**Modular welding table with starter tooling**

**Who and why**
- Small fabrication shops build frames one at a time and lose hours squaring them on trestles. They need a flat, stiff table with a hole grid, and tooling that locates and holds work on it.

**Volume and cost**
- 300 tables a year.
- Works cost: at most €2,800 with tooling.

**Table**
- Takes frames up to 1.3 x 0.8 m between 50 mm wide stops centred on the outermost bores, on all four sides.
- Footprint: at most 1.7 x 1.15 m.
- Surface 600 to 850 mm above the floor, at any levelling setting.
- Carries 1,800 kg spread over the top, sinking at most 0.2 mm. Any one leg can bear all of it.
- Flat within 0.2 mm.
- At most 600 kg with tooling; ships in layers at most 250 mm high.
- Levels out 35 mm of floor; the floor may slope 3° under a foot.

**Must mate with**
- The 28 mm system: bores 28.0 to 28.2 mm, 100 mm apart, first row 50 mm from the edge, in 25 mm plate.
- Bought-in bolts reach 30 mm below the plate.
- System tooling is 25 mm thick, used singly or two high.

**Starter tooling**
- Sets out a corner and a length, and supports upright work 150 mm high.
- Withstands a 2 kN side push.
- Fitted and released from above, by hand and a 10 mm hexagon key.
- Clamps with at least 3.5 kN at 10 N m.

**Environment**
- Indoors: spatter, grinding dust, knocks. Welding current returns through the top.

**Maker**
- A medium-sized steel fabricator with machining, forming, cutting, welding and finishing. Foundries, forges, moulders, heat treaters and component dealers are within reach.

The designer's answer:

## What the brief fixes

Stops 50 mm wide on the outer bores take 75 mm from each edge. A 1,500 x 1,000 mm top leaves 1,350 x 850 mm between them. One pitch less leaves 1,250 or 750 mm, too little for the largest frame. So the top has 15 x 10 = 150 bores.

The work weighs 17.7 kN. A quarter of a 530 kg table adds 1.3 kN, so I size one leg for 20 kN.

## Stiffness without a slab

| Top | Result at the brief's limits | Choice |
|---|---|---|
| Solid slab | Held at its corners, it needs at least 57 mm to sink only 0.2 mm: some 630 kg bored, before legs | Too heavy |
| Grey iron casting | About half the modulus of steel, a large pattern for 300 a year, and poor to repair by welding | Rejected |
| Box of plate and aprons, no ribs | The 25 mm plate alone sinks about 0.3 mm between the aprons | Too soft |
| Welded box with ribs | Sinks about 0.1 mm | Chosen |

The box is 200 mm deep. Its plate and two long aprons have a second moment of about 80 x 10⁶ mm⁴. Over 1,400 mm, 5FL³/384EI gives 0.04 mm. The cross ribs (5.9 kN each, about 20 x 10⁶ mm⁴) add 0.02 mm, and end aprons, plate panels and legs about 0.01 mm each.

The aprons are 22 mm thick. The outer ball seats begin 33 mm from the table's edge, leaving 11 mm beside the apron. One long and two cross ribs, 150 mm deep, run midway between bores and are halved into each other. They stop 25 mm above the aprons' lower rims, so lifting forks bear on the aprons and not on the ribs.

The cost aim settles the sides: they stay plain. A row of bores all round would add about 50 bores and more set-ups.

## Keeping the surface true

Welding pulls the box out of shape, so machining comes last. The weldment is stress-relieved, its ball seats and leg seats are cut face down, and then the top is faced and bored in one set-up.

The aprons' carrying welds lie in 8 mm bevels on the inside, where no cutter reaches them.

Bores are 28.02 to 28.08 mm. Position tolerances of 0.08 mm in the top and 0.03 mm in a stop add to 0.11 mm. Two 27.96 mm shanks take up at least 0.12 mm, so they always enter.

The surface is nitrided against spatter and blackened, not painted, so current can return through it.

## Legs that come off

A welded underframe breaks the 250 mm shipping limit. Four screwed legs leave a top 222 mm high.

Each leg screws into a 22 mm triangular pad under the apron rims. The M42 x 2 thread is wide enough for the 34 mm ball-seat cutter to reach the corner bore through it. The triangle leaves the neighbouring bores open.

The leg is a 76.1 x 5 mm tube: 20,000 N / 1,117 mm² = 18 MPa. A foot on a slope adds 450 N m / 18,640 mm³ = 24 MPa; S235 yields at 235 MPa. A turned head with the stud closes the top, and a plug tapped M30 x 2 closes the bottom.

## Feet on a sloping floor

On a slope, a foot bears on one edge and bends its stem. A full 76 mm sole would put 20 kN 37 mm off axis, giving about 394 MPa with compression at the thread root. That exceeds S355's yield, 345 MPa at this thickness. A raised land 45 mm across cuts the lever to 22.5 mm and the stress to about 253 MPa.

The stem's thread is 80 mm long. After 40 mm of levelling, all 35 mm of the plug's thread is still engaged, and a groove stands fully in sight as a warning. A brass-tipped screw locks the setting.

## Clamping from above

| Fastener | Verdict |
|---|---|
| Through-bolt and nut | Needs a hand under the table |
| Plain pin | Locates, but does not clamp |
| Ball-lock bolt | Enters, locks and releases from above |

The knurled spindle drives a 35° cone between five 10 mm balls. They spread from 27.4 mm across, inside the shank, to 32.6 mm, where they meet the 45° seat under the plate. Another 1.4 mm of spindle travel leaves about 1 mm of draw. A sixth ball hole would break into its neighbours at the core.

Grips of 50 and 75 mm suit one stop or two. The tips reach 16 mm below the plate. Two O-rings keep the body from spinning while the spindle turns.

## Three stops

An angle stop supports upright work, a flat square sets the corner, and a flat stop sets the length. All are 50 x 25 mm in section. Slots travel 100 mm or more, so a bore always comes within reach.

In a slot, the bolt's collar bears on only about 42 mm². At an estimated 14 kN under a hard-pulled key that is 330 MPa, too close to S355's yield. The stops are therefore tempered 42CrMo4, nitrided.

## Pieces, materials, processes

| Pieces | Material | Process and what it asks |
|---|---|---|
| Top plate, aprons, leg pads | S355 | Plasma-cut, welded, then machined; stock on the machined faces |
| Ribs | S355 | Laser-cut to size; 1.2 mm play in slots, corners clipped for weld beads |
| Leg tubes | S235 | Sawn from stock tube, powder-coated |
| Leg heads, plugs, foot pads, stems | S355 | Turned from weldable bar |
| Angle stop, flat square | 42CrMo4 | Profile-cut, milled and ground, nitrided; round inside corners |
| Flat stop | 42CrMo4 | Milled from flat bar, nitrided |
| Bolt bodies, spindles | 16MnCr5 | Turned; wearing areas case-hardened |

Balls, O-rings, keeper screws and lock screws are bought in standard sizes.

## Order of assembly

1. Lay the plate face down. Add the long rib, cross ribs, aprons and pads; weld.
2. Stress-relieve, machine, nitride and blacken.
3. Weld heads and plugs to the tubes, and stems to the foot pads; coat the legs.
4. Screw in legs, feet and lock screws; turn the table over, level it and tighten the lock screws.
5. Load each bolt's balls from inside, then fit spindle, keeper screw and O-rings.

## Check against the brief

| Target | Verdict |
|---|---|
| Frame 1.3 x 0.8 m between stops | Met: 1.35 x 0.85 m |
| Footprint, at most 1.7 x 1.15 m | Met: 1.5 x 1.0 m |
| Surface height, 600 to 850 mm | Met: 707 to 750 mm |
| 1,800 kg, 0.2 mm sink | Met by calculation: about 0.1 mm |
| All load on one leg | Tube and stem met by calculation; pad and foot welds to be tested |
| Flat within 0.2 mm | To be tested on each top; the tolerance is 0.15 mm |
| 600 kg; 250 mm layers | Met: 530 kg; 222 mm |
| 35 mm levelling; 3° slope | Met: 40 mm; 3.7° |
| 28 mm system, 30 mm below plate | Met at every bore: 28.02 to 28.08 mm, with 176 mm clear above a leg |
| Corner, length, 150 mm upright | Upright met: the upright arm is 175 mm high. Length met: the flat stop slides 104 mm on a 100 mm grid. Corner open: see bolt play below |
| 2 kN side push | Met near the table against two shanks, or one in line with the push (2 kN / 203 mm² = 10 MPa, far below 16MnCr5's yield), and 150 mm up on the angle stop's broad face with two bolts (4 kN x (25 + 125) mm = 600 N m against 300 N m). Missed at 10 N m along a slot with one bolt (4 kN x 0.15 x two faces = 1.2 kN), and 150 mm up on the angle stop's narrow side (2 x 4 kN x 25 mm = 200 N m against 300 N m). Both stay open: they need about 17 and 15 N m on the key, a torque to be set and tested before release |
| Worked from above, 10 mm key | Met: the socket is 10.1 mm across flats |
| 3.5 kN at 10 N m | To be tested; estimate 4 to 5 kN |
| Spatter, dust, knocks; current return | Unpainted, hardened top; wear to be tested |
| €2,800 | Not costed, and to be priced before release; plain sides, unmachined ribs and shared bolt parts serve it |

Limits in use, and what stays open:
- Bolt play lets the far end of the flat square swing about 0.4 mm, so critical corners need checking. Along a 1.3 m frame that is about 3 mm. The buyer has yet to say what error is allowed; a smaller one needs a longer square with its bolts further apart.
- When a bolt joins two stops, its balls should lie in a round hole; along a slot only one or two of them bear, and their hold is not yet worked out.
- The small sole presses hard on the floor: about 20 MPa on a level floor if one foot takes everything, and more on a slope. Weak concrete needs a steel plate under it, so the buyer must be asked about the floor.
- Turning a foot at full load takes an estimated 65 N m in the thread and over 100 N m more against the floor, so the table must be levelled empty.

design.py (build123d, millimetres) builds the pieces and their assembly, and ends with product, the parts list, where each made piece names the folder of its shop programs. Its other words: bodies: what moves as one, the first standing still; joins: how the copies of a body hold; joints: a tree, each at 0 in the pose drawn; stops: copies that meet at the end of a range; followers: pushed along until they touch; order: each copy with the way it comes from, and how far; show: about six seconds of the product at work; carries: the load of its use; yearly: how many are made in a year; spec: the ratings, loads, sizes and flows of such a product; tolerances: datums, sizes and fits that matter, by piece.

FILE: design.py
"""Modular welding table, 28 mm hole system, with three stops and four ball-lock bolts."""
from math import dist, radians, sin, sqrt, tan

from build123d import *


# Hole system: weld table 28
BORE, PITCH, PLATE = 28.05, 100, 25
BORE_BAND = (-0.03, 0.03)
TOP_POSITION, STOP_POSITION = 0.08, 0.03  # of the bores; together less than the 0.12 that two bolts take up
TOP_TRUE, STOP_TRUE = 0.15, 0.1  # bands of the working faces; the top is flat within 0.1 a metre
MOUTH = 1.5  # chamfer where a bolt goes in
BALL_SEAT = 3  # chamfer on which the balls pull: at both mouths of a stop's openings and, under the plate

# Top
WIDTH, LENGTH, DEPTH, HEIGHT = 1000, 1500, 200, 710
COLUMNS, ROWS = WIDTH // PITCH, LENGTH // PITCH
CORNER_R, TOP_EDGE = 4, 1  # the upper and lower rims are chamfered alike
APRON_T = 22
APRON_H = DEPTH - PLATE
WELD_BEVEL = 8  # on the inner edges of the aprons
INNER_W, INNER_L = WIDTH - 2 * APRON_T, LENGTH - 2 * APRON_T
RIB_T, RIB_H, RIB_SPACING = 15.88, 150, 500  # 5/8 in plate, midway between bores
RIB_PLAY, RIB_CLIP = 1.2, 15  # play of the halving slots, and corners clipped round the weld beads
PAD, PAD_T, PAD_INSET, PAD_R = 145, 22, 12, 5  # a gusset across each corner, clear of the neighbouring bores

# Legs and feet
LEG_D, LEG_INSET = 76.1, 50
LEG_WALL = 5
STUD_THREAD, FOOT_THREAD, LEG_PITCH = 42, 30, 2  # ISO M42 x 2, whose core passes the ball seats' countersink, and M30 x 2
STUD_L, STUD_NECK_D, STUD_NECK_L, THREAD_LEAD = PAD_T - 1, 39, 4, 1.5
PLUG_D, PLUG_IN, PLUG_LEAD = 64, 15, 1  # the spigot enters the narrowest bore that such tube has
PLUG_RIM, HEAD_RIM = 20, 28
PLUG_H = PLUG_RIM + PLUG_IN
LOCK_D, LOCK_PITCH, LOCK_L, LOCK_KEY, BRASS_D, BRASS_L = 10, 1.5, 20, 5, 4.8, 2.4  # brass-tipped set screw on the stem
FOOT_D, FOOT_H, FOOT_EDGE, FOOT_GAP = 76, 20, 1, 3
SOLE_D, SOLE_RISE = 45, 1  # the sole bears near its axis, and its rim clears a floor that slopes 3 degrees
STEM_L, LEVELLING = 80, 40  # the whole plug stays engaged
MARK_D, MARK_W = 28.6, 3  # groove that comes into sight at the end of the levelling
FOOT_HOLE, SPIGOT_D, WELD_VEE = 18, 17.8, 5
FOOT_TOMMY, LEG_TOMMY = (12, 18), (16, 30)  # diameter and depth of the holes for a tommy bar
LEG_TOP, LEG_BOTTOM = HEIGHT - DEPTH - PAD_T, FOOT_H + FOOT_GAP
TUBE_L = LEG_TOP - LEG_BOTTOM - PLUG_RIM - HEAD_RIM

# Stops
ARM, STOP_W, STOP_T, FLAT_L = 175, 50, 25, 150
SQUARE_L, SQUARE_H = 185, 150
STOP_HOLES = [n * PITCH / 2 for n in (1, 2, 3)]  # from the angle stop's heel
SQUARE_HOLES = [STOP_W / 2 + n * PITCH / 2 for n in (0, 1, 2)]  # from the square's edge, the first in line with its slot
SLOT_W = 28.2
ANGLE_SLOT, SQUARE_SLOT, FLAT_SLOT = (52, 152), (61, 163), (23, 127)  # centres of the slots' ends, a pitch apart or more
STOP_R = 5  # inside corner, round from the cutter

# Locking bolts: weld bolt 28; z runs from the collar's seat toward the tip
SHORT_GRIP, LONG_GRIP = PLATE + STOP_T, PLATE + 2 * STOP_T
SHANK_D, TIP_L, TIP_R = 27.96, 16, 10
COLLAR_D, COLLAR_H, BOLT_EDGE = 40, 14, 1
HEAD_D, SMALL_HEAD_D, HEAD_H, HEAD_GAP = 40, 30, 10, 1.4  # head and collar are knurled on the lathe and drawn plain
BOLT_HEAD = HEAD_H + HEAD_GAP + COLLAR_H
RELIEF_D, RELIEF_W = 26.8, 2  # run-out for the grinding wheel
ORING_D, ORING_CORD = 24, 2
ORING_ROOT, ORING_GROOVE, GROOVE_R = 24.5, 2.65, 0.5  # 2% stretch, and 10% squeeze in a bore
ORINGS = (21, 15)  # short of the grip's end, so both lie in the table's bore
BOLT_THREAD, BOLT_PITCH, BOLT_CORE, BOLT_MOUTH = 20, 1.5, 18.5, 21  # ISO M20 x 1.5 behind a plain mouth
BOLT_TAPPED = (-2.5, 21)
BORE_OVER, DRILL_POINT = 7.5, 140  # the core hole ends past the grip
BALLS, BALL_D, BALL_HOLE, BALL_OVER = 5, 10, 10.1, 1.35
LIP_D, LIP_ANGLE = 9.5, 76  # a ball hole narrows at its mouth, so its ball goes in from the core
LIP_H = (BALL_HOLE - LIP_D) / 2 * tan(radians(LIP_ANGLE))
BALL_OUT = BORE / 2 + BALL_SEAT + BALL_OVER - BALL_D / sqrt(2)  # radius of the balls' centres when locked
NOSE_D, CONE_ANGLE, CONE_TIP_D = 17.8, 35, 8  # 1 mm of draw is left when the balls meet their seat
NECK_D, SPINDLE_THREAD_L = 14, 18
SOCKET_AF, SOCKET_DEPTH, PILOT_D, PILOT_DEPTH = 10.1, 8, 10.3, 10  # for an ISO 2936 key 10
KEEPER_D, KEEPER_PITCH, KEEPER_L, KEEPER_KEY, DOG_D, DOG_L = 6, 1, 12, 3, 4, 3  # ISO 4028, whose dog runs in the neck
KEEPER_R, KEEPER_Z = NECK_D / 2 + 0.5, -COLLAR_H / 2
RELEASE = 2.5 * BOLT_PITCH  # two and a half turns back sink the balls
NECK_END = KEEPER_Z + DOG_D / 2 + RELEASE
SPINDLE_THREAD = (NECK_END, NECK_END + SPINDLE_THREAD_L)

# Where the tooling stands on the top: x, y and turn
ANGLE_AT, SQUARE_AT, FLAT_AT = (-30, -712, 180), (-37, -575, 137), (-247, -445, -50)
BOLTS_AT = [(-252, -558, 40), (-270, -635, 0), (-198, -625, 55), (-162, -650, 5)]
GRIPS = [LONG_GRIP, LONG_GRIP, SHORT_GRIP, SHORT_GRIP]

UP = (Align.CENTER, Align.CENTER, Align.MIN)


def make_top_plate():
    with BuildPart() as plate:
        Box(WIDTH, LENGTH, PLATE, align=UP)
        chamfer(plate.edges().group_by(Axis.Z)[-1], TOP_EDGE)
        with BuildSketch():
            RectangleRounded(WIDTH, LENGTH, CORNER_R)
        extrude(amount=PLATE, mode=Mode.INTERSECT)
        with BuildPart(mode=Mode.PRIVATE) as bore:
            with BuildSketch(Plane.XZ):
                r = BORE / 2
                Polygon((0, 0), (r + BALL_SEAT, 0), (r, BALL_SEAT), (r, PLATE - MOUTH), (r + MOUTH, PLATE), (0, PLATE), align=None)
            revolve(axis=Axis.Z)
        with GridLocations(PITCH, PITCH, COLUMNS, ROWS):
            add(bore.part, mode=Mode.SUBTRACT)
    return plate.part


def make_long_apron():
    """The outer face looks up."""
    with BuildPart() as apron:
        Box(LENGTH, APRON_H, APRON_T, align=UP)
        chamfer(apron.edges().group_by(Axis.Y)[0].group_by(Axis.Z)[-1] + apron.edges().filter_by(Axis.Z).group_by(Axis.Y)[0], TOP_EDGE)
        with BuildSketch(Plane.XZ):
            RectangleRounded(LENGTH, 2 * APRON_T, CORNER_R)
        extrude(amount=APRON_H / 2, both=True, mode=Mode.INTERSECT)
        with BuildSketch(Plane.YZ):
            with Locations((APRON_H / 2, 0)):
                RegularPolygon(WELD_BEVEL, 4)
        extrude(amount=INNER_L / 2, both=True, mode=Mode.SUBTRACT)
    return apron.part


def make_short_apron():
    with BuildPart() as apron:
        Box(INNER_W, APRON_H, APRON_T, align=UP)
        chamfer(apron.edges().group_by(Axis.Y)[0].group_by(Axis.Z)[-1], TOP_EDGE)
        chamfer(apron.edges().group_by(Axis.Z)[0].sort_by(Axis.Y)[1:], WELD_BEVEL)
    return apron.part


def rib(span, halvings):
    """The edge at y = 0 stands on the plate's underside."""
    with BuildPart() as plate:
        with BuildSketch() as outline:
            Rectangle(span, RIB_H, align=(Align.CENTER, Align.MAX))
            chamfer(outline.vertices().group_by(Axis.Y)[-1], RIB_CLIP)
            with Locations(*halvings):
                Rectangle(RIB_T + RIB_PLAY, RIB_H + RIB_PLAY, mode=Mode.SUBTRACT)
        extrude(amount=RIB_T / 2, both=True)
    return plate.part


def make_long_rib():
    """The cross ribs are set against the inner flanks of its slots."""
    return rib(INNER_L, [(side * (RIB_SPACING + RIB_PLAY) / 2, -RIB_H) for side in (-1, 1)])


def make_cross_rib():
    return rib(INNER_W, [(0, 0)])


def make_leg_pad():
    """The origin is on the leg's axis, in the face that the leg bears on."""
    edge = LEG_INSET - PAD_INSET
    with BuildPart() as pad:
        with BuildSketch() as outline:
            Polygon((edge, edge), (edge - PAD, edge), (edge, edge - PAD), align=None)
            fillet(outline.vertices(), PAD_R)
            Circle(STUD_THREAD / 2, mode=Mode.SUBTRACT)
        extrude(amount=PAD_T)
    return pad.part


def make_leg_tube():
    with BuildPart() as tube:
        Cylinder(LEG_D / 2, TUBE_L, align=UP)
        Hole(LEG_D / 2 - LEG_WALL)
    return tube.part


def make_leg_head():
    """Closes the top of a leg, which screws into its pad by the stud; the origin is in the seat."""
    with BuildPart() as head:
        with BuildSketch(Plane.XZ) as section:
            Rectangle(PLUG_D / 2, HEAD_RIM + PLUG_IN, align=(Align.MIN, Align.MAX))
            Rectangle(LEG_D / 2, HEAD_RIM, align=(Align.MIN, Align.MAX))
            chamfer([section.vertices().group_by(Axis.Y)[end].sort_by(Axis.X)[-1] for end in (0, -1)], PLUG_LEAD)
            Rectangle(STUD_THREAD / 2, STUD_L, align=Align.MIN)
            chamfer(section.vertices().group_by(Axis.Y)[-1].sort_by(Axis.X)[-1], THREAD_LEAD)
            with Locations((STUD_NECK_D / 2, 0)):
                Rectangle(LEG_D, STUD_NECK_L, align=Align.MIN, mode=Mode.SUBTRACT)
        revolve(axis=Axis.Z)
        with Locations(Plane((LEG_D / 2, 0, -HEAD_RIM / 2), z_dir=(1, 0, 0))):
            Hole(LEG_TOMMY[0] / 2, LEG_TOMMY[1])
    return head.part


def make_leg_plug():
    """Closes the bottom of a leg, tapped for the foot and its lock screw."""
    with BuildPart() as plug:
        Cylinder(LEG_D / 2, PLUG_RIM, align=UP)
        Cylinder(PLUG_D / 2, PLUG_H, align=UP)
        rims = plug.edges().filter_by(GeomType.CIRCLE).sort_by(Axis.Z)
        chamfer([rims[0], rims[-1]], PLUG_LEAD)
        Hole(FOOT_THREAD / 2)
        with Locations((0, 0, PLUG_RIM / 2)):
            Cylinder(LOCK_D / 2, LEG_D, rotation=(0, 90, 0), align=UP, mode=Mode.SUBTRACT)
    return plug.part


def make_foot_pad():
    with BuildPart() as pad:
        with BuildSketch(Plane.XZ) as section:
            Polygon((0, 0), (SOLE_D / 2, 0), (FOOT_D / 2, SOLE_RISE), (FOOT_D / 2, FOOT_H), (0, FOOT_H), align=None)
            chamfer(section.vertices().group_by(Axis.X)[-1], FOOT_EDGE)
        revolve(axis=Axis.Z)
        with Locations(Rot(X=180)):
            CounterSinkHole(FOOT_HOLE / 2, FOOT_HOLE / 2 + WELD_VEE, counter_sink_angle=90)
        with Locations(*[Plane((0, side * FOOT_D / 2, FOOT_H / 2), z_dir=(0, side, 0)) for side in (1, -1)]):
            Hole(FOOT_TOMMY[0] / 2, FOOT_TOMMY[1])
    return pad.part


def make_foot_stem():
    with BuildPart() as stem:
        with BuildSketch(Plane.XZ) as section:
            Rectangle(FOOT_THREAD / 2, STEM_L, align=Align.MIN)
            chamfer(section.vertices().group_by(Axis.X)[-1], THREAD_LEAD)
            Rectangle(SPIGOT_D / 2, FOOT_H - WELD_VEE, align=(Align.MIN, Align.MAX))
            with Locations((MARK_D / 2, FOOT_GAP + LEVELLING)):
                Rectangle(FOOT_THREAD, MARK_W, align=(Align.MIN, Align.MAX), mode=Mode.SUBTRACT)
        revolve(axis=Axis.Z)
    return stem.part


def make_angle_stop():
    """The heel is on the y axis; the holed arm runs along x, the slotted one along z."""
    with BuildPart() as stop:
        with BuildSketch(Plane.XZ) as outline:
            Rectangle(ARM, STOP_T, align=Align.MIN)
            Rectangle(STOP_T, ARM, align=Align.MIN)
            fillet(outline.vertices().sort_by_distance((STOP_T, STOP_T))[0], STOP_R)
        extrude(amount=STOP_W / 2, both=True)
        with Locations(*[(x, 0) for x in STOP_HOLES]):
            Hole(BORE / 2)
        chamfer(stop.edges(Select.LAST).filter_by(GeomType.CIRCLE), BALL_SEAT)
        with BuildSketch(Plane.YZ):
            SlotCenterPoint((0, sum(ANGLE_SLOT) / 2), (0, ANGLE_SLOT[1]), SLOT_W)
        extrude(amount=STOP_T, mode=Mode.SUBTRACT)
        chamfer(stop.edges(Select.LAST).filter_by(Plane.YZ), BALL_SEAT)
    return stop.part


def make_flat_square():
    """Two bolts hold it true to the grid, both in one arm or one in each."""
    with BuildPart() as stop:
        with BuildSketch() as outline:
            Rectangle(SQUARE_L, STOP_W, align=Align.MIN)
            Rectangle(STOP_W, SQUARE_H, align=Align.MIN)
            fillet(outline.vertices().sort_by_distance((STOP_W, STOP_W))[0], STOP_R)
            with Locations(*[(STOP_W / 2, y) for y in SQUARE_HOLES]):
                Circle(BORE / 2, mode=Mode.SUBTRACT)
            SlotCenterPoint((sum(SQUARE_SLOT) / 2, STOP_W / 2), (SQUARE_SLOT[1], STOP_W / 2), SLOT_W, mode=Mode.SUBTRACT)
        extrude(amount=STOP_T / 2, both=True)
        chamfer([e for f in stop.faces().filter_by(Axis.Z) for e in f.inner_wires().edges()], BALL_SEAT)
    return stop.part


def make_flat_stop():
    with BuildPart() as stop:
        with BuildSketch():
            Rectangle(FLAT_L, STOP_W, align=(Align.MIN, Align.CENTER))
            SlotCenterPoint((FLAT_L / 2, 0), (FLAT_SLOT[1], 0), SLOT_W, mode=Mode.SUBTRACT)
        extrude(amount=STOP_T / 2, both=True)
        chamfer([e for f in stop.faces().filter_by(Axis.Z) for e in f.inner_wires().edges()], BALL_SEAT)
    return stop.part


def point_height(d):
    """Of a drill's point."""
    return d / 2 / tan(radians(DRILL_POINT / 2))


def bolt_body(grip):
    shank, core, floor = SHANK_D / 2, BOLT_CORE / 2, grip + BORE_OVER
    with BuildPart() as body:
        with BuildSketch(Plane.XZ) as section:
            Rectangle(COLLAR_D / 2, COLLAR_H, align=(Align.MIN, Align.MAX))
            chamfer(section.vertices().group_by(Axis.X)[-1], BOLT_EDGE)
            Rectangle(shank, grip + TIP_L, align=Align.MIN)
            fillet(section.vertices().sort_by_distance((shank, grip + TIP_L))[0], TIP_R)
            with Locations((shank, RELIEF_W / 2)):
                RectangleRounded(SHANK_D - RELIEF_D, RELIEF_W, GROOVE_R, mode=Mode.SUBTRACT)
            with Locations(*[(shank, grip - back) for back in ORINGS]):
                RectangleRounded(SHANK_D - ORING_ROOT, ORING_GROOVE, GROOVE_R, mode=Mode.SUBTRACT)
            Polygon((0, 0), (core, 0), (core, floor), (0, floor + point_height(BOLT_CORE)), align=None, mode=Mode.SUBTRACT)
            with Locations((0, -COLLAR_H)):
                for d, end in zip((BOLT_MOUTH, BOLT_THREAD), BOLT_TAPPED):
                    Rectangle(d / 2, COLLAR_H + end, align=Align.MIN, mode=Mode.SUBTRACT)
        revolve(axis=Axis.Z)
        with Locations((0, 0, KEEPER_Z)):
            Cylinder(KEEPER_D / 2, COLLAR_D, rotation=(0, 90, 0), align=UP, mode=Mode.SUBTRACT)
        with Locations((0, 0, grip + BALL_OVER)), PolarLocations(shank - LIP_H, BALLS):
            Cylinder(BALL_HOLE / 2, BALL_D, rotation=(0, -90, 0), align=UP, mode=Mode.SUBTRACT)
            Cone(BALL_HOLE / 2, LIP_D - BALL_HOLE / 2, 2 * LIP_H, rotation=(0, 90, 0), align=UP, mode=Mode.SUBTRACT)
    return body.part


def make_long_bolt_body():
    return bolt_body(LONG_GRIP)


def make_short_bolt_body():
    return bolt_body(SHORT_GRIP)


def cone_z(grip, d):
    """Where the cone is d across when it holds the balls in their seat."""
    angle = radians(CONE_ANGLE)
    return grip + BALL_OVER - BALL_D / 2 / sin(angle) + (BALL_OUT - d / 2) / tan(angle)


def spindle(grip, head_d):
    """In the body's coordinates, screwed in until the balls lock."""
    neck, thread, nose = NECK_D / 2, BOLT_THREAD / 2, NOSE_D / 2
    start, end = SPINDLE_THREAD
    lead, tip = thread - nose, cone_z(grip, CONE_TIP_D)
    with BuildPart() as screw:
        with BuildSketch(Plane.XZ) as section:
            with Locations((0, -BOLT_HEAD)):
                Rectangle(head_d / 2, HEAD_H, align=Align.MIN)
            chamfer(section.vertices().group_by(Axis.X)[-1], BOLT_EDGE)
            Polygon((0, -BOLT_HEAD), (neck, -BOLT_HEAD), (neck, start), (thread, start), (thread, end - lead), (nose, end),
                    (nose, cone_z(grip, NOSE_D)), (CONE_TIP_D / 2, tip), (0, tip), align=None)
            with Locations((0, -BOLT_HEAD)):
                Polygon((0, 0), (PILOT_D / 2, 0), (PILOT_D / 2, PILOT_DEPTH), (0, PILOT_DEPTH + point_height(PILOT_D)),
                        align=None, mode=Mode.SUBTRACT)
        revolve(axis=Axis.Z)
        with BuildSketch(Plane.XY.offset(-BOLT_HEAD)):
            RegularPolygon(SOCKET_AF / 2, 6, major_radius=False)
        extrude(amount=SOCKET_DEPTH, mode=Mode.SUBTRACT)
    return screw.part


def make_long_spindle():
    return spindle(LONG_GRIP, HEAD_D)


def make_short_spindle():
    return spindle(SHORT_GRIP, HEAD_D)


def make_small_head_spindle():
    return spindle(SHORT_GRIP, SMALL_HEAD_D)


def make_ball():
    with BuildPart() as ball:
        Sphere(BALL_D / 2)
    return ball.part


def make_o_ring():
    with BuildPart() as ring:
        Torus((ORING_ROOT + ORING_CORD) / 2, ORING_CORD / 2)
    return ring.part


def set_screw(d, length, tip_d, tip_l, key):
    """The tip's end lies on z = 0."""
    with BuildPart() as screw:
        Cylinder(tip_d / 2, tip_l, align=UP)
        with Locations((0, 0, tip_l)):
            Cylinder(d / 2, length - tip_l, align=UP)
        with BuildSketch(Plane.XY.offset(length)):
            RegularPolygon(key / 2, 6, major_radius=False)
        extrude(amount=-0.6 * d, mode=Mode.SUBTRACT)
    return screw.part


def make_keeper_screw():
    return set_screw(KEEPER_D, KEEPER_L, DOG_D, DOG_L, KEEPER_KEY)


def make_lock_screw():
    # screw and brass tip are drawn as one
    return set_screw(LOCK_D, LOCK_L, BRASS_D, BRASS_L, LOCK_KEY)


def on_top(x, y, turn):
    return Location((x, y, HEIGHT), turn)


LEG_X, LEG_Y = WIDTH / 2 - LEG_INSET, LENGTH / 2 - LEG_INSET
LEGS = [Location((x * LEG_X, y * LEG_Y, 0), 90 * n) for n, (x, y) in enumerate([(1, 1), (-1, 1), (-1, -1), (1, -1)])]
REAR = [Location(leg.position, 45) for leg in LEGS]  # lock screws and bar holes look to the back
APRON_Z = HEIGHT - PLATE - APRON_H / 2
BOLTS = [on_top(*at) * Pos(Z=BOLT_HEAD) for at in BOLTS_AT]
BALL_PLACES = [bolt * Rot(Z=360 / BALLS * n) * Pos(BALL_OUT, 0, grip + BALL_OVER) for bolt, grip in zip(BOLTS, GRIPS) for n in range(BALLS)]

if __name__ == "__main__":
    long_apron, short_apron, cross_rib, leg_pad = make_long_apron(), make_short_apron(), make_cross_rib(), make_leg_pad()
    tube, head, plug, foot_pad, foot_stem = make_leg_tube(), make_leg_head(), make_leg_plug(), make_foot_pad(), make_foot_stem()
    long_body, short_body, long_spindle = make_long_bolt_body(), make_short_bolt_body(), make_long_spindle()
    lock_screw, keeper, ball, o_ring = make_lock_screw(), make_keeper_screw(), make_ball(), make_o_ring()
    assembly = Compound(children=[
        Pos(Z=HEIGHT - PLATE) * make_top_plate(),  # Top plate-1
        *[Rot(Z=a) * Pos(0, -INNER_W / 2, APRON_Z) * Rot(X=90) * long_apron for a in (90, 270)],  # Long apron
        *[Rot(Z=a) * Pos(0, -INNER_L / 2, APRON_Z) * Rot(X=90) * short_apron for a in (180, 0)],  # Short apron
        Pos(Z=HEIGHT - PLATE) * Rot(Z=90) * Rot(X=90) * make_long_rib(),  # Long rib-1
        *[Pos(0, side * RIB_SPACING / 2, HEIGHT - PLATE) * Rot(X=90) * cross_rib for side in (1, -1)],  # Cross rib
        *[leg * Pos(Z=LEG_TOP) * leg_pad for leg in LEGS],  # Leg pad
        *[leg * Pos(Z=LEG_BOTTOM + PLUG_RIM) * tube for leg in LEGS],  # Leg tube
        *[leg * Pos(Z=LEG_TOP) * head for leg in REAR],  # Leg head
        *[leg * Pos(Z=LEG_BOTTOM) * plug for leg in REAR],  # Leg plug
        *[leg * Pos(FOOT_THREAD / 2, 0, LEG_BOTTOM + PLUG_RIM / 2) * Rot(Y=90) * lock_screw for leg in REAR],  # Lock screw
        *[leg * foot_pad for leg in REAR],  # Foot pad
        *[leg * Pos(Z=FOOT_H) * foot_stem for leg in LEGS],  # Foot stem
        on_top(*ANGLE_AT) * make_angle_stop(),  # Angle stop-1
        on_top(*SQUARE_AT) * Rot(X=90) * make_flat_square(),  # Flat square-1
        on_top(*FLAT_AT) * Rot(X=90) * Rot(Z=90) * make_flat_stop(),  # Flat stop-1
        *[bolt * long_body for bolt in BOLTS[:2]],  # Long bolt body
        *[bolt * short_body for bolt in BOLTS[2:]],  # Short bolt body
        *[bolt * long_spindle for bolt in BOLTS[:2]],  # Long spindle
        BOLTS[2] * make_short_spindle(),  # Short spindle-1
        BOLTS[3] * make_small_head_spindle(),  # Small head spindle-1
        *[place * ball for place in BALL_PLACES],  # Ball
        *[bolt * Pos(Z=grip - back) * o_ring for bolt, grip in zip(BOLTS, GRIPS) for back in ORINGS],  # O-ring
        *[bolt * Pos(KEEPER_R, 0, KEEPER_Z) * Rot(Y=90) * keeper for bolt in BOLTS],  # Keeper screw
    ])

ABOVE, BELOW = [0, 0, 1], [0, 0, -1]
LIFT = 230
S355, S235, CRMO, MNCR = "structural steel S355", "mild steel S235", "alloy steel 42CrMo4", "case-hardening steel 16MnCr5"
BLACK, YELLOW, GREY, BRIGHT = "blackened steel", "#e6c800 paint", "grey nitrided steel", "bright steel"
FINE = "ISO 2768-fH"
BODIES = ["Long bolt body-1", "Long bolt body-2", "Short bolt body-1", "Short bolt body-2"]
SPINDLES = ["Long spindle-1", "Long spindle-2", "Short spindle-1", "Small head spindle-1"]
bodies, joins, joints, stops = {"table": ["Top plate-1"]}, [], [], []


def put(copies, way, travel):
    return {"put": copies, "from": way, "travel": travel}


def made(name, material, finish, *threads, **more):
    return {name: {"folder": name.lower().replace(" ", "_"), "material": material, "finish": finish, "threads": threads, **more}}


def thread(male, d, pitch, start, end):
    return {"male": male, "d": d, "pitch": pitch, "from": [0, 0, start], "to": [0, 0, end]}


def cross_thread(d, pitch, inner_d, outer_d, z):
    return {"male": False, "d": d, "pitch": pitch, "from": [outer_d / 2, 0, z], "to": [inner_d / 2, 0, z]}


def system_bore(*at, position=STOP_POSITION):
    return {"at": at, "size": BORE_BAND, "position": position, "ra": 1.6}


def true_face(*at, band=STOP_TRUE):
    """Flat, and parallel or square to the datums, within the band."""
    return {"at": at, "place": band / 2}


# The top is MAG-welded face down, then relieved, machined and nitrided before the legs go on.
# The aprons are held by groove welds in their inner bevels, which no cutter touches.
# Outside, a sealing run lies in a vee as deep as the milling stock, so its root stays when the sides are milled.
# Leg tubes are butt-welded square on the spigots as backing and dressed flush; foot stems are plug-welded below the sole.
LONG_APRONS, SHORT_APRONS, CROSS_RIBS = ([f"{name}-1", f"{name}-2"] for name in ("Long apron", "Short apron", "Cross rib"))
joins += [[wall, "Top plate-1", "weld"] for wall in ["Long rib-1"] + CROSS_RIBS + SHORT_APRONS + LONG_APRONS]
joins += [[across, along, "weld"] for across in CROSS_RIBS + SHORT_APRONS for along in ["Long rib-1"] + LONG_APRONS]
order = [{"put": ["Top plate-1"]}] + [put(walls, BELOW, DEPTH) for walls in (["Long rib-1"], CROSS_RIBS, SHORT_APRONS, LONG_APRONS)]
order += [put([f"Leg pad-{n}" for n in (1, 2, 3, 4)], BELOW, PAD)]

for n, leg in enumerate(REAR, 1):
    x, y, _ = leg.position
    pad, post, low, high, sole, stem, lock = (f"{name}-{n}" for name in ("Leg pad", "Leg tube", "Leg plug", "Leg head", "Foot pad", "Foot stem", "Lock screw"))
    joins += [[pad, LONG_APRONS[x < 0], "weld"], [pad, SHORT_APRONS[y < 0], "weld"], [low, post, "weld"], [high, post, "weld"], [stem, sole, "weld"]]
    bodies[f"foot {n}"] = [sole, stem]
    joints += [{"name": f"level {n}", "type": "screw", "on": "table", "moves": f"foot {n}", "at": [x, y, LEG_BOTTOM], "axis": ABOVE, "pitch": LEG_PITCH,
                "range": [360 * (FOOT_GAP - STEM_L) / LEG_PITCH, 360 * FOOT_GAP / LEG_PITCH], "comes_out": True, "holds_by": [lock, stem]}]
    stops += [{"joint": f"level {n}", "at": 360 * FOOT_GAP / LEG_PITCH, "between": [sole, low]}]
    # the leg is screwed in with thread lock while the top lies face down, and pulled to 200 N m by a bar in its head
    order += [{"group": f"foot {n}", "steps": [{"put": [sole]}, put([stem], ABOVE, FOOT_H)]},
              {"group": f"leg {n}", "steps": [{"put": [post]}, put([low], BELOW, PLUG_H), put([high], ABOVE, PLUG_H)]},
              put([f"@leg {n}"], BELOW, PLUG_H), put([f"@foot {n}"], BELOW, STEM_L), put([lock], leg.x_axis.direction, LEG_D / 2)]

# The stops lie loose; in use the angle stop is pushed onto the grid and the short bolts go through its outer holes.
HEEL = (0, PITCH / 2 - LENGTH / 2)
PUSH = dist(HEEL, ANGLE_AT[:2])
TARGETS = {3: (-STOP_HOLES[2], HEEL[1]), 4: (-STOP_HOLES[0], HEEL[1])}
for name, at, way, reach in [("Flat square", SQUARE_AT, ABOVE, LIFT), ("Flat stop", FLAT_AT, ABOVE, LIFT),
                             ("Angle stop", ANGLE_AT, (Vector(HEEL) - Vector(ANGLE_AT[:2])).normalized(), PUSH)]:
    bodies[name.lower()] = [f"{name}-1"]
    joints += [{"name": f"place {name.lower()}", "type": "slide", "on": "table", "moves": name.lower(), "at": on_top(*at).position,
                "axis": way, "range": [0, reach], "loose": True}]
    order += [put([f"{name}-1"], ABOVE, LIFT)]

# A bolt's cone drives its five balls out alike; when it is backed off they lie free, and a bore's chamfer presses them in.
# Thread, cone and balls are packed with MoS2 grease. With the keeper screw out, spindle and balls leave by the mouth for cleaning.
OPEN, HOME = -360 * RELEASE / BOLT_PITCH, 360 * HEAD_GAP / BOLT_PITCH
SUNK, SPREAD = (travel * tan(radians(CONE_ANGLE)) for travel in (-RELEASE, HEAD_GAP))
BALLS_OF = {n: range(BALLS * (n - 1) + 1, BALLS * n + 1) for n in (1, 2, 3, 4)}
LEADERS = {BALLS_OF[n][0]: SPINDLES[n - 1] for n in (1, 3)}
followers = [{"joint": f"spread {k}", "between": [f"Ball-{k}", core], "pushed": True} for k, core in LEADERS.items()]
for n, (bolt, grip, body, core) in enumerate(zip(BOLTS, GRIPS, BODIES, SPINDLES), 1):
    seals, dog, length = [f"O-ring-{2 * n - 1}", f"O-ring-{2 * n}"], f"Keeper screw-{n}", BOLT_HEAD + grip + TIP_L
    bodies |= {f"bolt {n}": [body, dog, *seals], f"spindle {n}": [core]}
    carry = {"name": f"carry {n}", "type": "slide", "on": "table", "moves": f"bolt {n}", "at": bolt.position, "axis": ABOVE, "range": [0, LIFT], "loose": True}
    lifted = {f"carry {n}.slide" if n in TARGETS else f"carry {n}": LIFT}
    if n in TARGETS:
        seat = Vector(*TARGETS[n], HEIGHT + STOP_T)
        carry |= {"type": "turn-slide", "at": (bolt.position + seat) / 2, "about": Vector(ABOVE).cross(seat - bolt.position).normalized(),
                  "range": {"slide": [0, LIFT], "turn": [0, 180]}, "after": lifted}
    joints += [carry, {"name": f"lock {n}", "type": "screw", "on": f"bolt {n}", "moves": f"spindle {n}", "at": bolt.position, "axis": ABOVE,
                       "pitch": BOLT_PITCH, "range": [OPEN, HOME], "after": lifted | {f"spread {k}": SPREAD for k in BALLS_OF[n] if k not in LEADERS}}]
    stops += [{"joint": f"lock {n}", "at": OPEN, "between": [core, dog]}, {"joint": f"lock {n}", "at": HOME, "between": [core, body]}]
    steps = [{"put": [body]}]
    for k in BALLS_OF[n]:
        place = BALL_PLACES[k - 1]
        bodies[f"ball {k}"] = [f"Ball-{k}"]
        joints += [{"name": f"spread {k}", "type": "slide", "on": f"bolt {n}", "moves": f"ball {k}", "at": place.position,
                    "axis": place.x_axis.direction, "range": [SUNK, SPREAD], "after": lifted | {f"lock {n}": OPEN}}]
        steps += [{"put": [f"Ball-{k}"], "path": [place.x_axis.direction * -BALL_OUT, (0, 0, -length)]}]
    steps += [put([core], BELOW, length), put([dog], bolt.x_axis.direction, COLLAR_D / 2)]
    order += [{"group": f"bolt {n}", "steps": steps + [put([seal], ABOVE, grip) for seal in seals]}, put([f"@bolt {n}"], ABOVE, LIFT)]

MEET = SHORT_GRIP + 2 * BALL_OVER
show = [{"move": {"place angle stop": PUSH, "carry 3.slide": LIFT, "carry 4.slide": LIFT}, "seconds": 0.8},
        {"move": {"lock 3": OPEN, "lock 4": OPEN}, "seconds": 0.8}]
for n in reversed(TARGETS):
    show += [{"move": {f"carry {n}.turn": 180}, "seconds": 0.6}, {"move": {f"carry {n}.slide": MEET}, "seconds": 0.6},
             {"move": {f"carry {n}.slide": MEET + SUNK} | {f"spread {k}": SUNK for k in BALLS_OF[n]}, "seconds": 0.3},
             {"move": {f"carry {n}.slide": 0}, "seconds": 0.4}]
show += [{"move": {"lock 3": 0, "lock 4": 0} | {f"spread {k}": 0 for n in TARGETS for k in BALLS_OF[n]}, "seconds": 1.2}]

PAD_THREAD = thread(False, STUD_THREAD, LEG_PITCH, 0, PAD_T)
HEAD_THREAD = thread(True, STUD_THREAD, LEG_PITCH, STUD_NECK_L, STUD_L)
PLUG_THREADS = thread(False, FOOT_THREAD, LEG_PITCH, 0, PLUG_H), cross_thread(LOCK_D, LOCK_PITCH, FOOT_THREAD, LEG_D, PLUG_RIM / 2)
STEM_THREAD = thread(True, FOOT_THREAD, LEG_PITCH, 0, STEM_L)
BODY_THREADS = thread(False, BOLT_THREAD, BOLT_PITCH, *BOLT_TAPPED), cross_thread(KEEPER_D, KEEPER_PITCH, BOLT_MOUTH, COLLAR_D, KEEPER_Z)
SCREW_THREAD = thread(True, BOLT_THREAD, BOLT_PITCH, *SPINDLE_THREAD)

product = {
    "name": "Modular welding table 1500 x 1000 with stops and locking bolts",
    "yearly": 300,
    "pieces": {
        **made("Top plate", S355, BLACK), **made("Long apron", S355, BLACK), **made("Short apron", S355, BLACK),
        **made("Long rib", S355, BLACK), **made("Cross rib", S355, BLACK), **made("Leg pad", S355, BLACK, PAD_THREAD),
        **made("Leg tube", S235, YELLOW), **made("Leg head", S355, YELLOW, HEAD_THREAD), **made("Leg plug", S355, YELLOW, *PLUG_THREADS),
        **made("Foot pad", S355, BLACK), **made("Foot stem", S355, BLACK, STEM_THREAD),
        **made("Angle stop", CRMO, GREY), **made("Flat square", CRMO, GREY), **made("Flat stop", CRMO, GREY),
        **made("Long bolt body", MNCR, BRIGHT, *BODY_THREADS), **made("Short bolt body", MNCR, BRIGHT, *BODY_THREADS),
        **made("Long spindle", MNCR, BRIGHT, SCREW_THREAD), **made("Short spindle", MNCR, BRIGHT, SCREW_THREAD),
        **made("Small head spindle", MNCR, BRIGHT, SCREW_THREAD),
        "Ball": {"bought": f"BALL {BALL_D}"},
        "O-ring": {"bought": f"ORING {ORING_D}x{ORING_CORD}", "material": "rubber NBR"},
        "Keeper screw": {"bought": f"dog point set screw ISO 4028 M{KEEPER_D} x {KEEPER_L}, thread lock", "material": "steel, 45H", "finish": BLACK,
                         "grams": 2, "threads": [thread(True, KEEPER_D, KEEPER_PITCH, DOG_L, KEEPER_L)]},
        "Lock screw": {"bought": f"set screw with brass tip M{LOCK_D} x {LOCK_L}", "material": "steel, 45H", "finish": BLACK,
                       "grams": 8, "threads": [thread(True, LOCK_D, LOCK_PITCH, BRASS_L, LOCK_L)]},
    },
    "bodies": bodies, "joins": joins, "joints": joints, "stops": stops, "followers": followers, "order": order, "show": show,
    "tolerances": {
        "Top plate": {"general": FINE, "datums": [[0, 0, PLATE], [WIDTH / 2, 0, PLATE / 2], [0, LENGTH / 2, PLATE / 2]],
                      "features": [system_bore(PITCH / 2, 0, PLATE / 2, position=TOP_POSITION), true_face(PITCH, 0, PLATE, band=TOP_TRUE)]},
        "Angle stop": {"general": FINE, "datums": [[STOP_T / 2, 0, 0], [STOP_HOLES[0], 0, STOP_T / 2], [STOP_HOLES[2], 0, STOP_T / 2]],
                       "features": [*[system_bore(x, 0, STOP_T / 2) for x in STOP_HOLES], true_face(0, 0, STOP_T), true_face(ARM - 3, 0, STOP_T)]},
        "Flat square": {"general": FINE, "datums": [[3, 3, -STOP_T / 2], [0, SQUARE_H / 2, 0], [STOP_W / 2, SQUARE_HOLES[0], 0]],
                        "features": [*[system_bore(STOP_W / 2, y, 0) for y in SQUARE_HOLES], true_face(SQUARE_L / 2, 0, 0), true_face(3, 3, STOP_T / 2)]},
        "Flat stop": {"general": FINE, "datums": [[3, 0, -STOP_T / 2]], "features": [true_face(3, 0, STOP_T / 2)]},
        **{name: {"general": FINE, "features": [{"at": [SHANK_D / 2, 0, STOP_T / 2], "size": "h6", "ra": 0.8}]}
           for name in ("Long bolt body", "Short bolt body")},
        **{name: {"general": FINE} for name in ("Long spindle", "Short spindle", "Small head spindle")},
    },
    "carries": [{"on": ["Top plate-1"], "newtons": 20000}],
    "spec": {
        "size": [LENGTH, WIDTH, HEIGHT + ARM],
        "grams": 530000,
        "work": [{"drive": "lock 1", "by": "hand", "out": "spread 1", "travel": round(SPREAD - SUNK, 1)}],
        "loads": [{"on": "Top plate-1", "newtons": 20000, "way": BELOW, "at": [LEG_X, LEG_Y - PITCH / 2, HEIGHT]},
                  {"joint": "lock 3", "newton_metres": 28}],  # a leg's rating, and a hand's full force on the key
        "mates": [["Top plate-1", "weld table 28"], ["Short bolt body-1", "weld bolt 28"], ["Long bolt body-1", "weld bolt 28"]],
    },
}
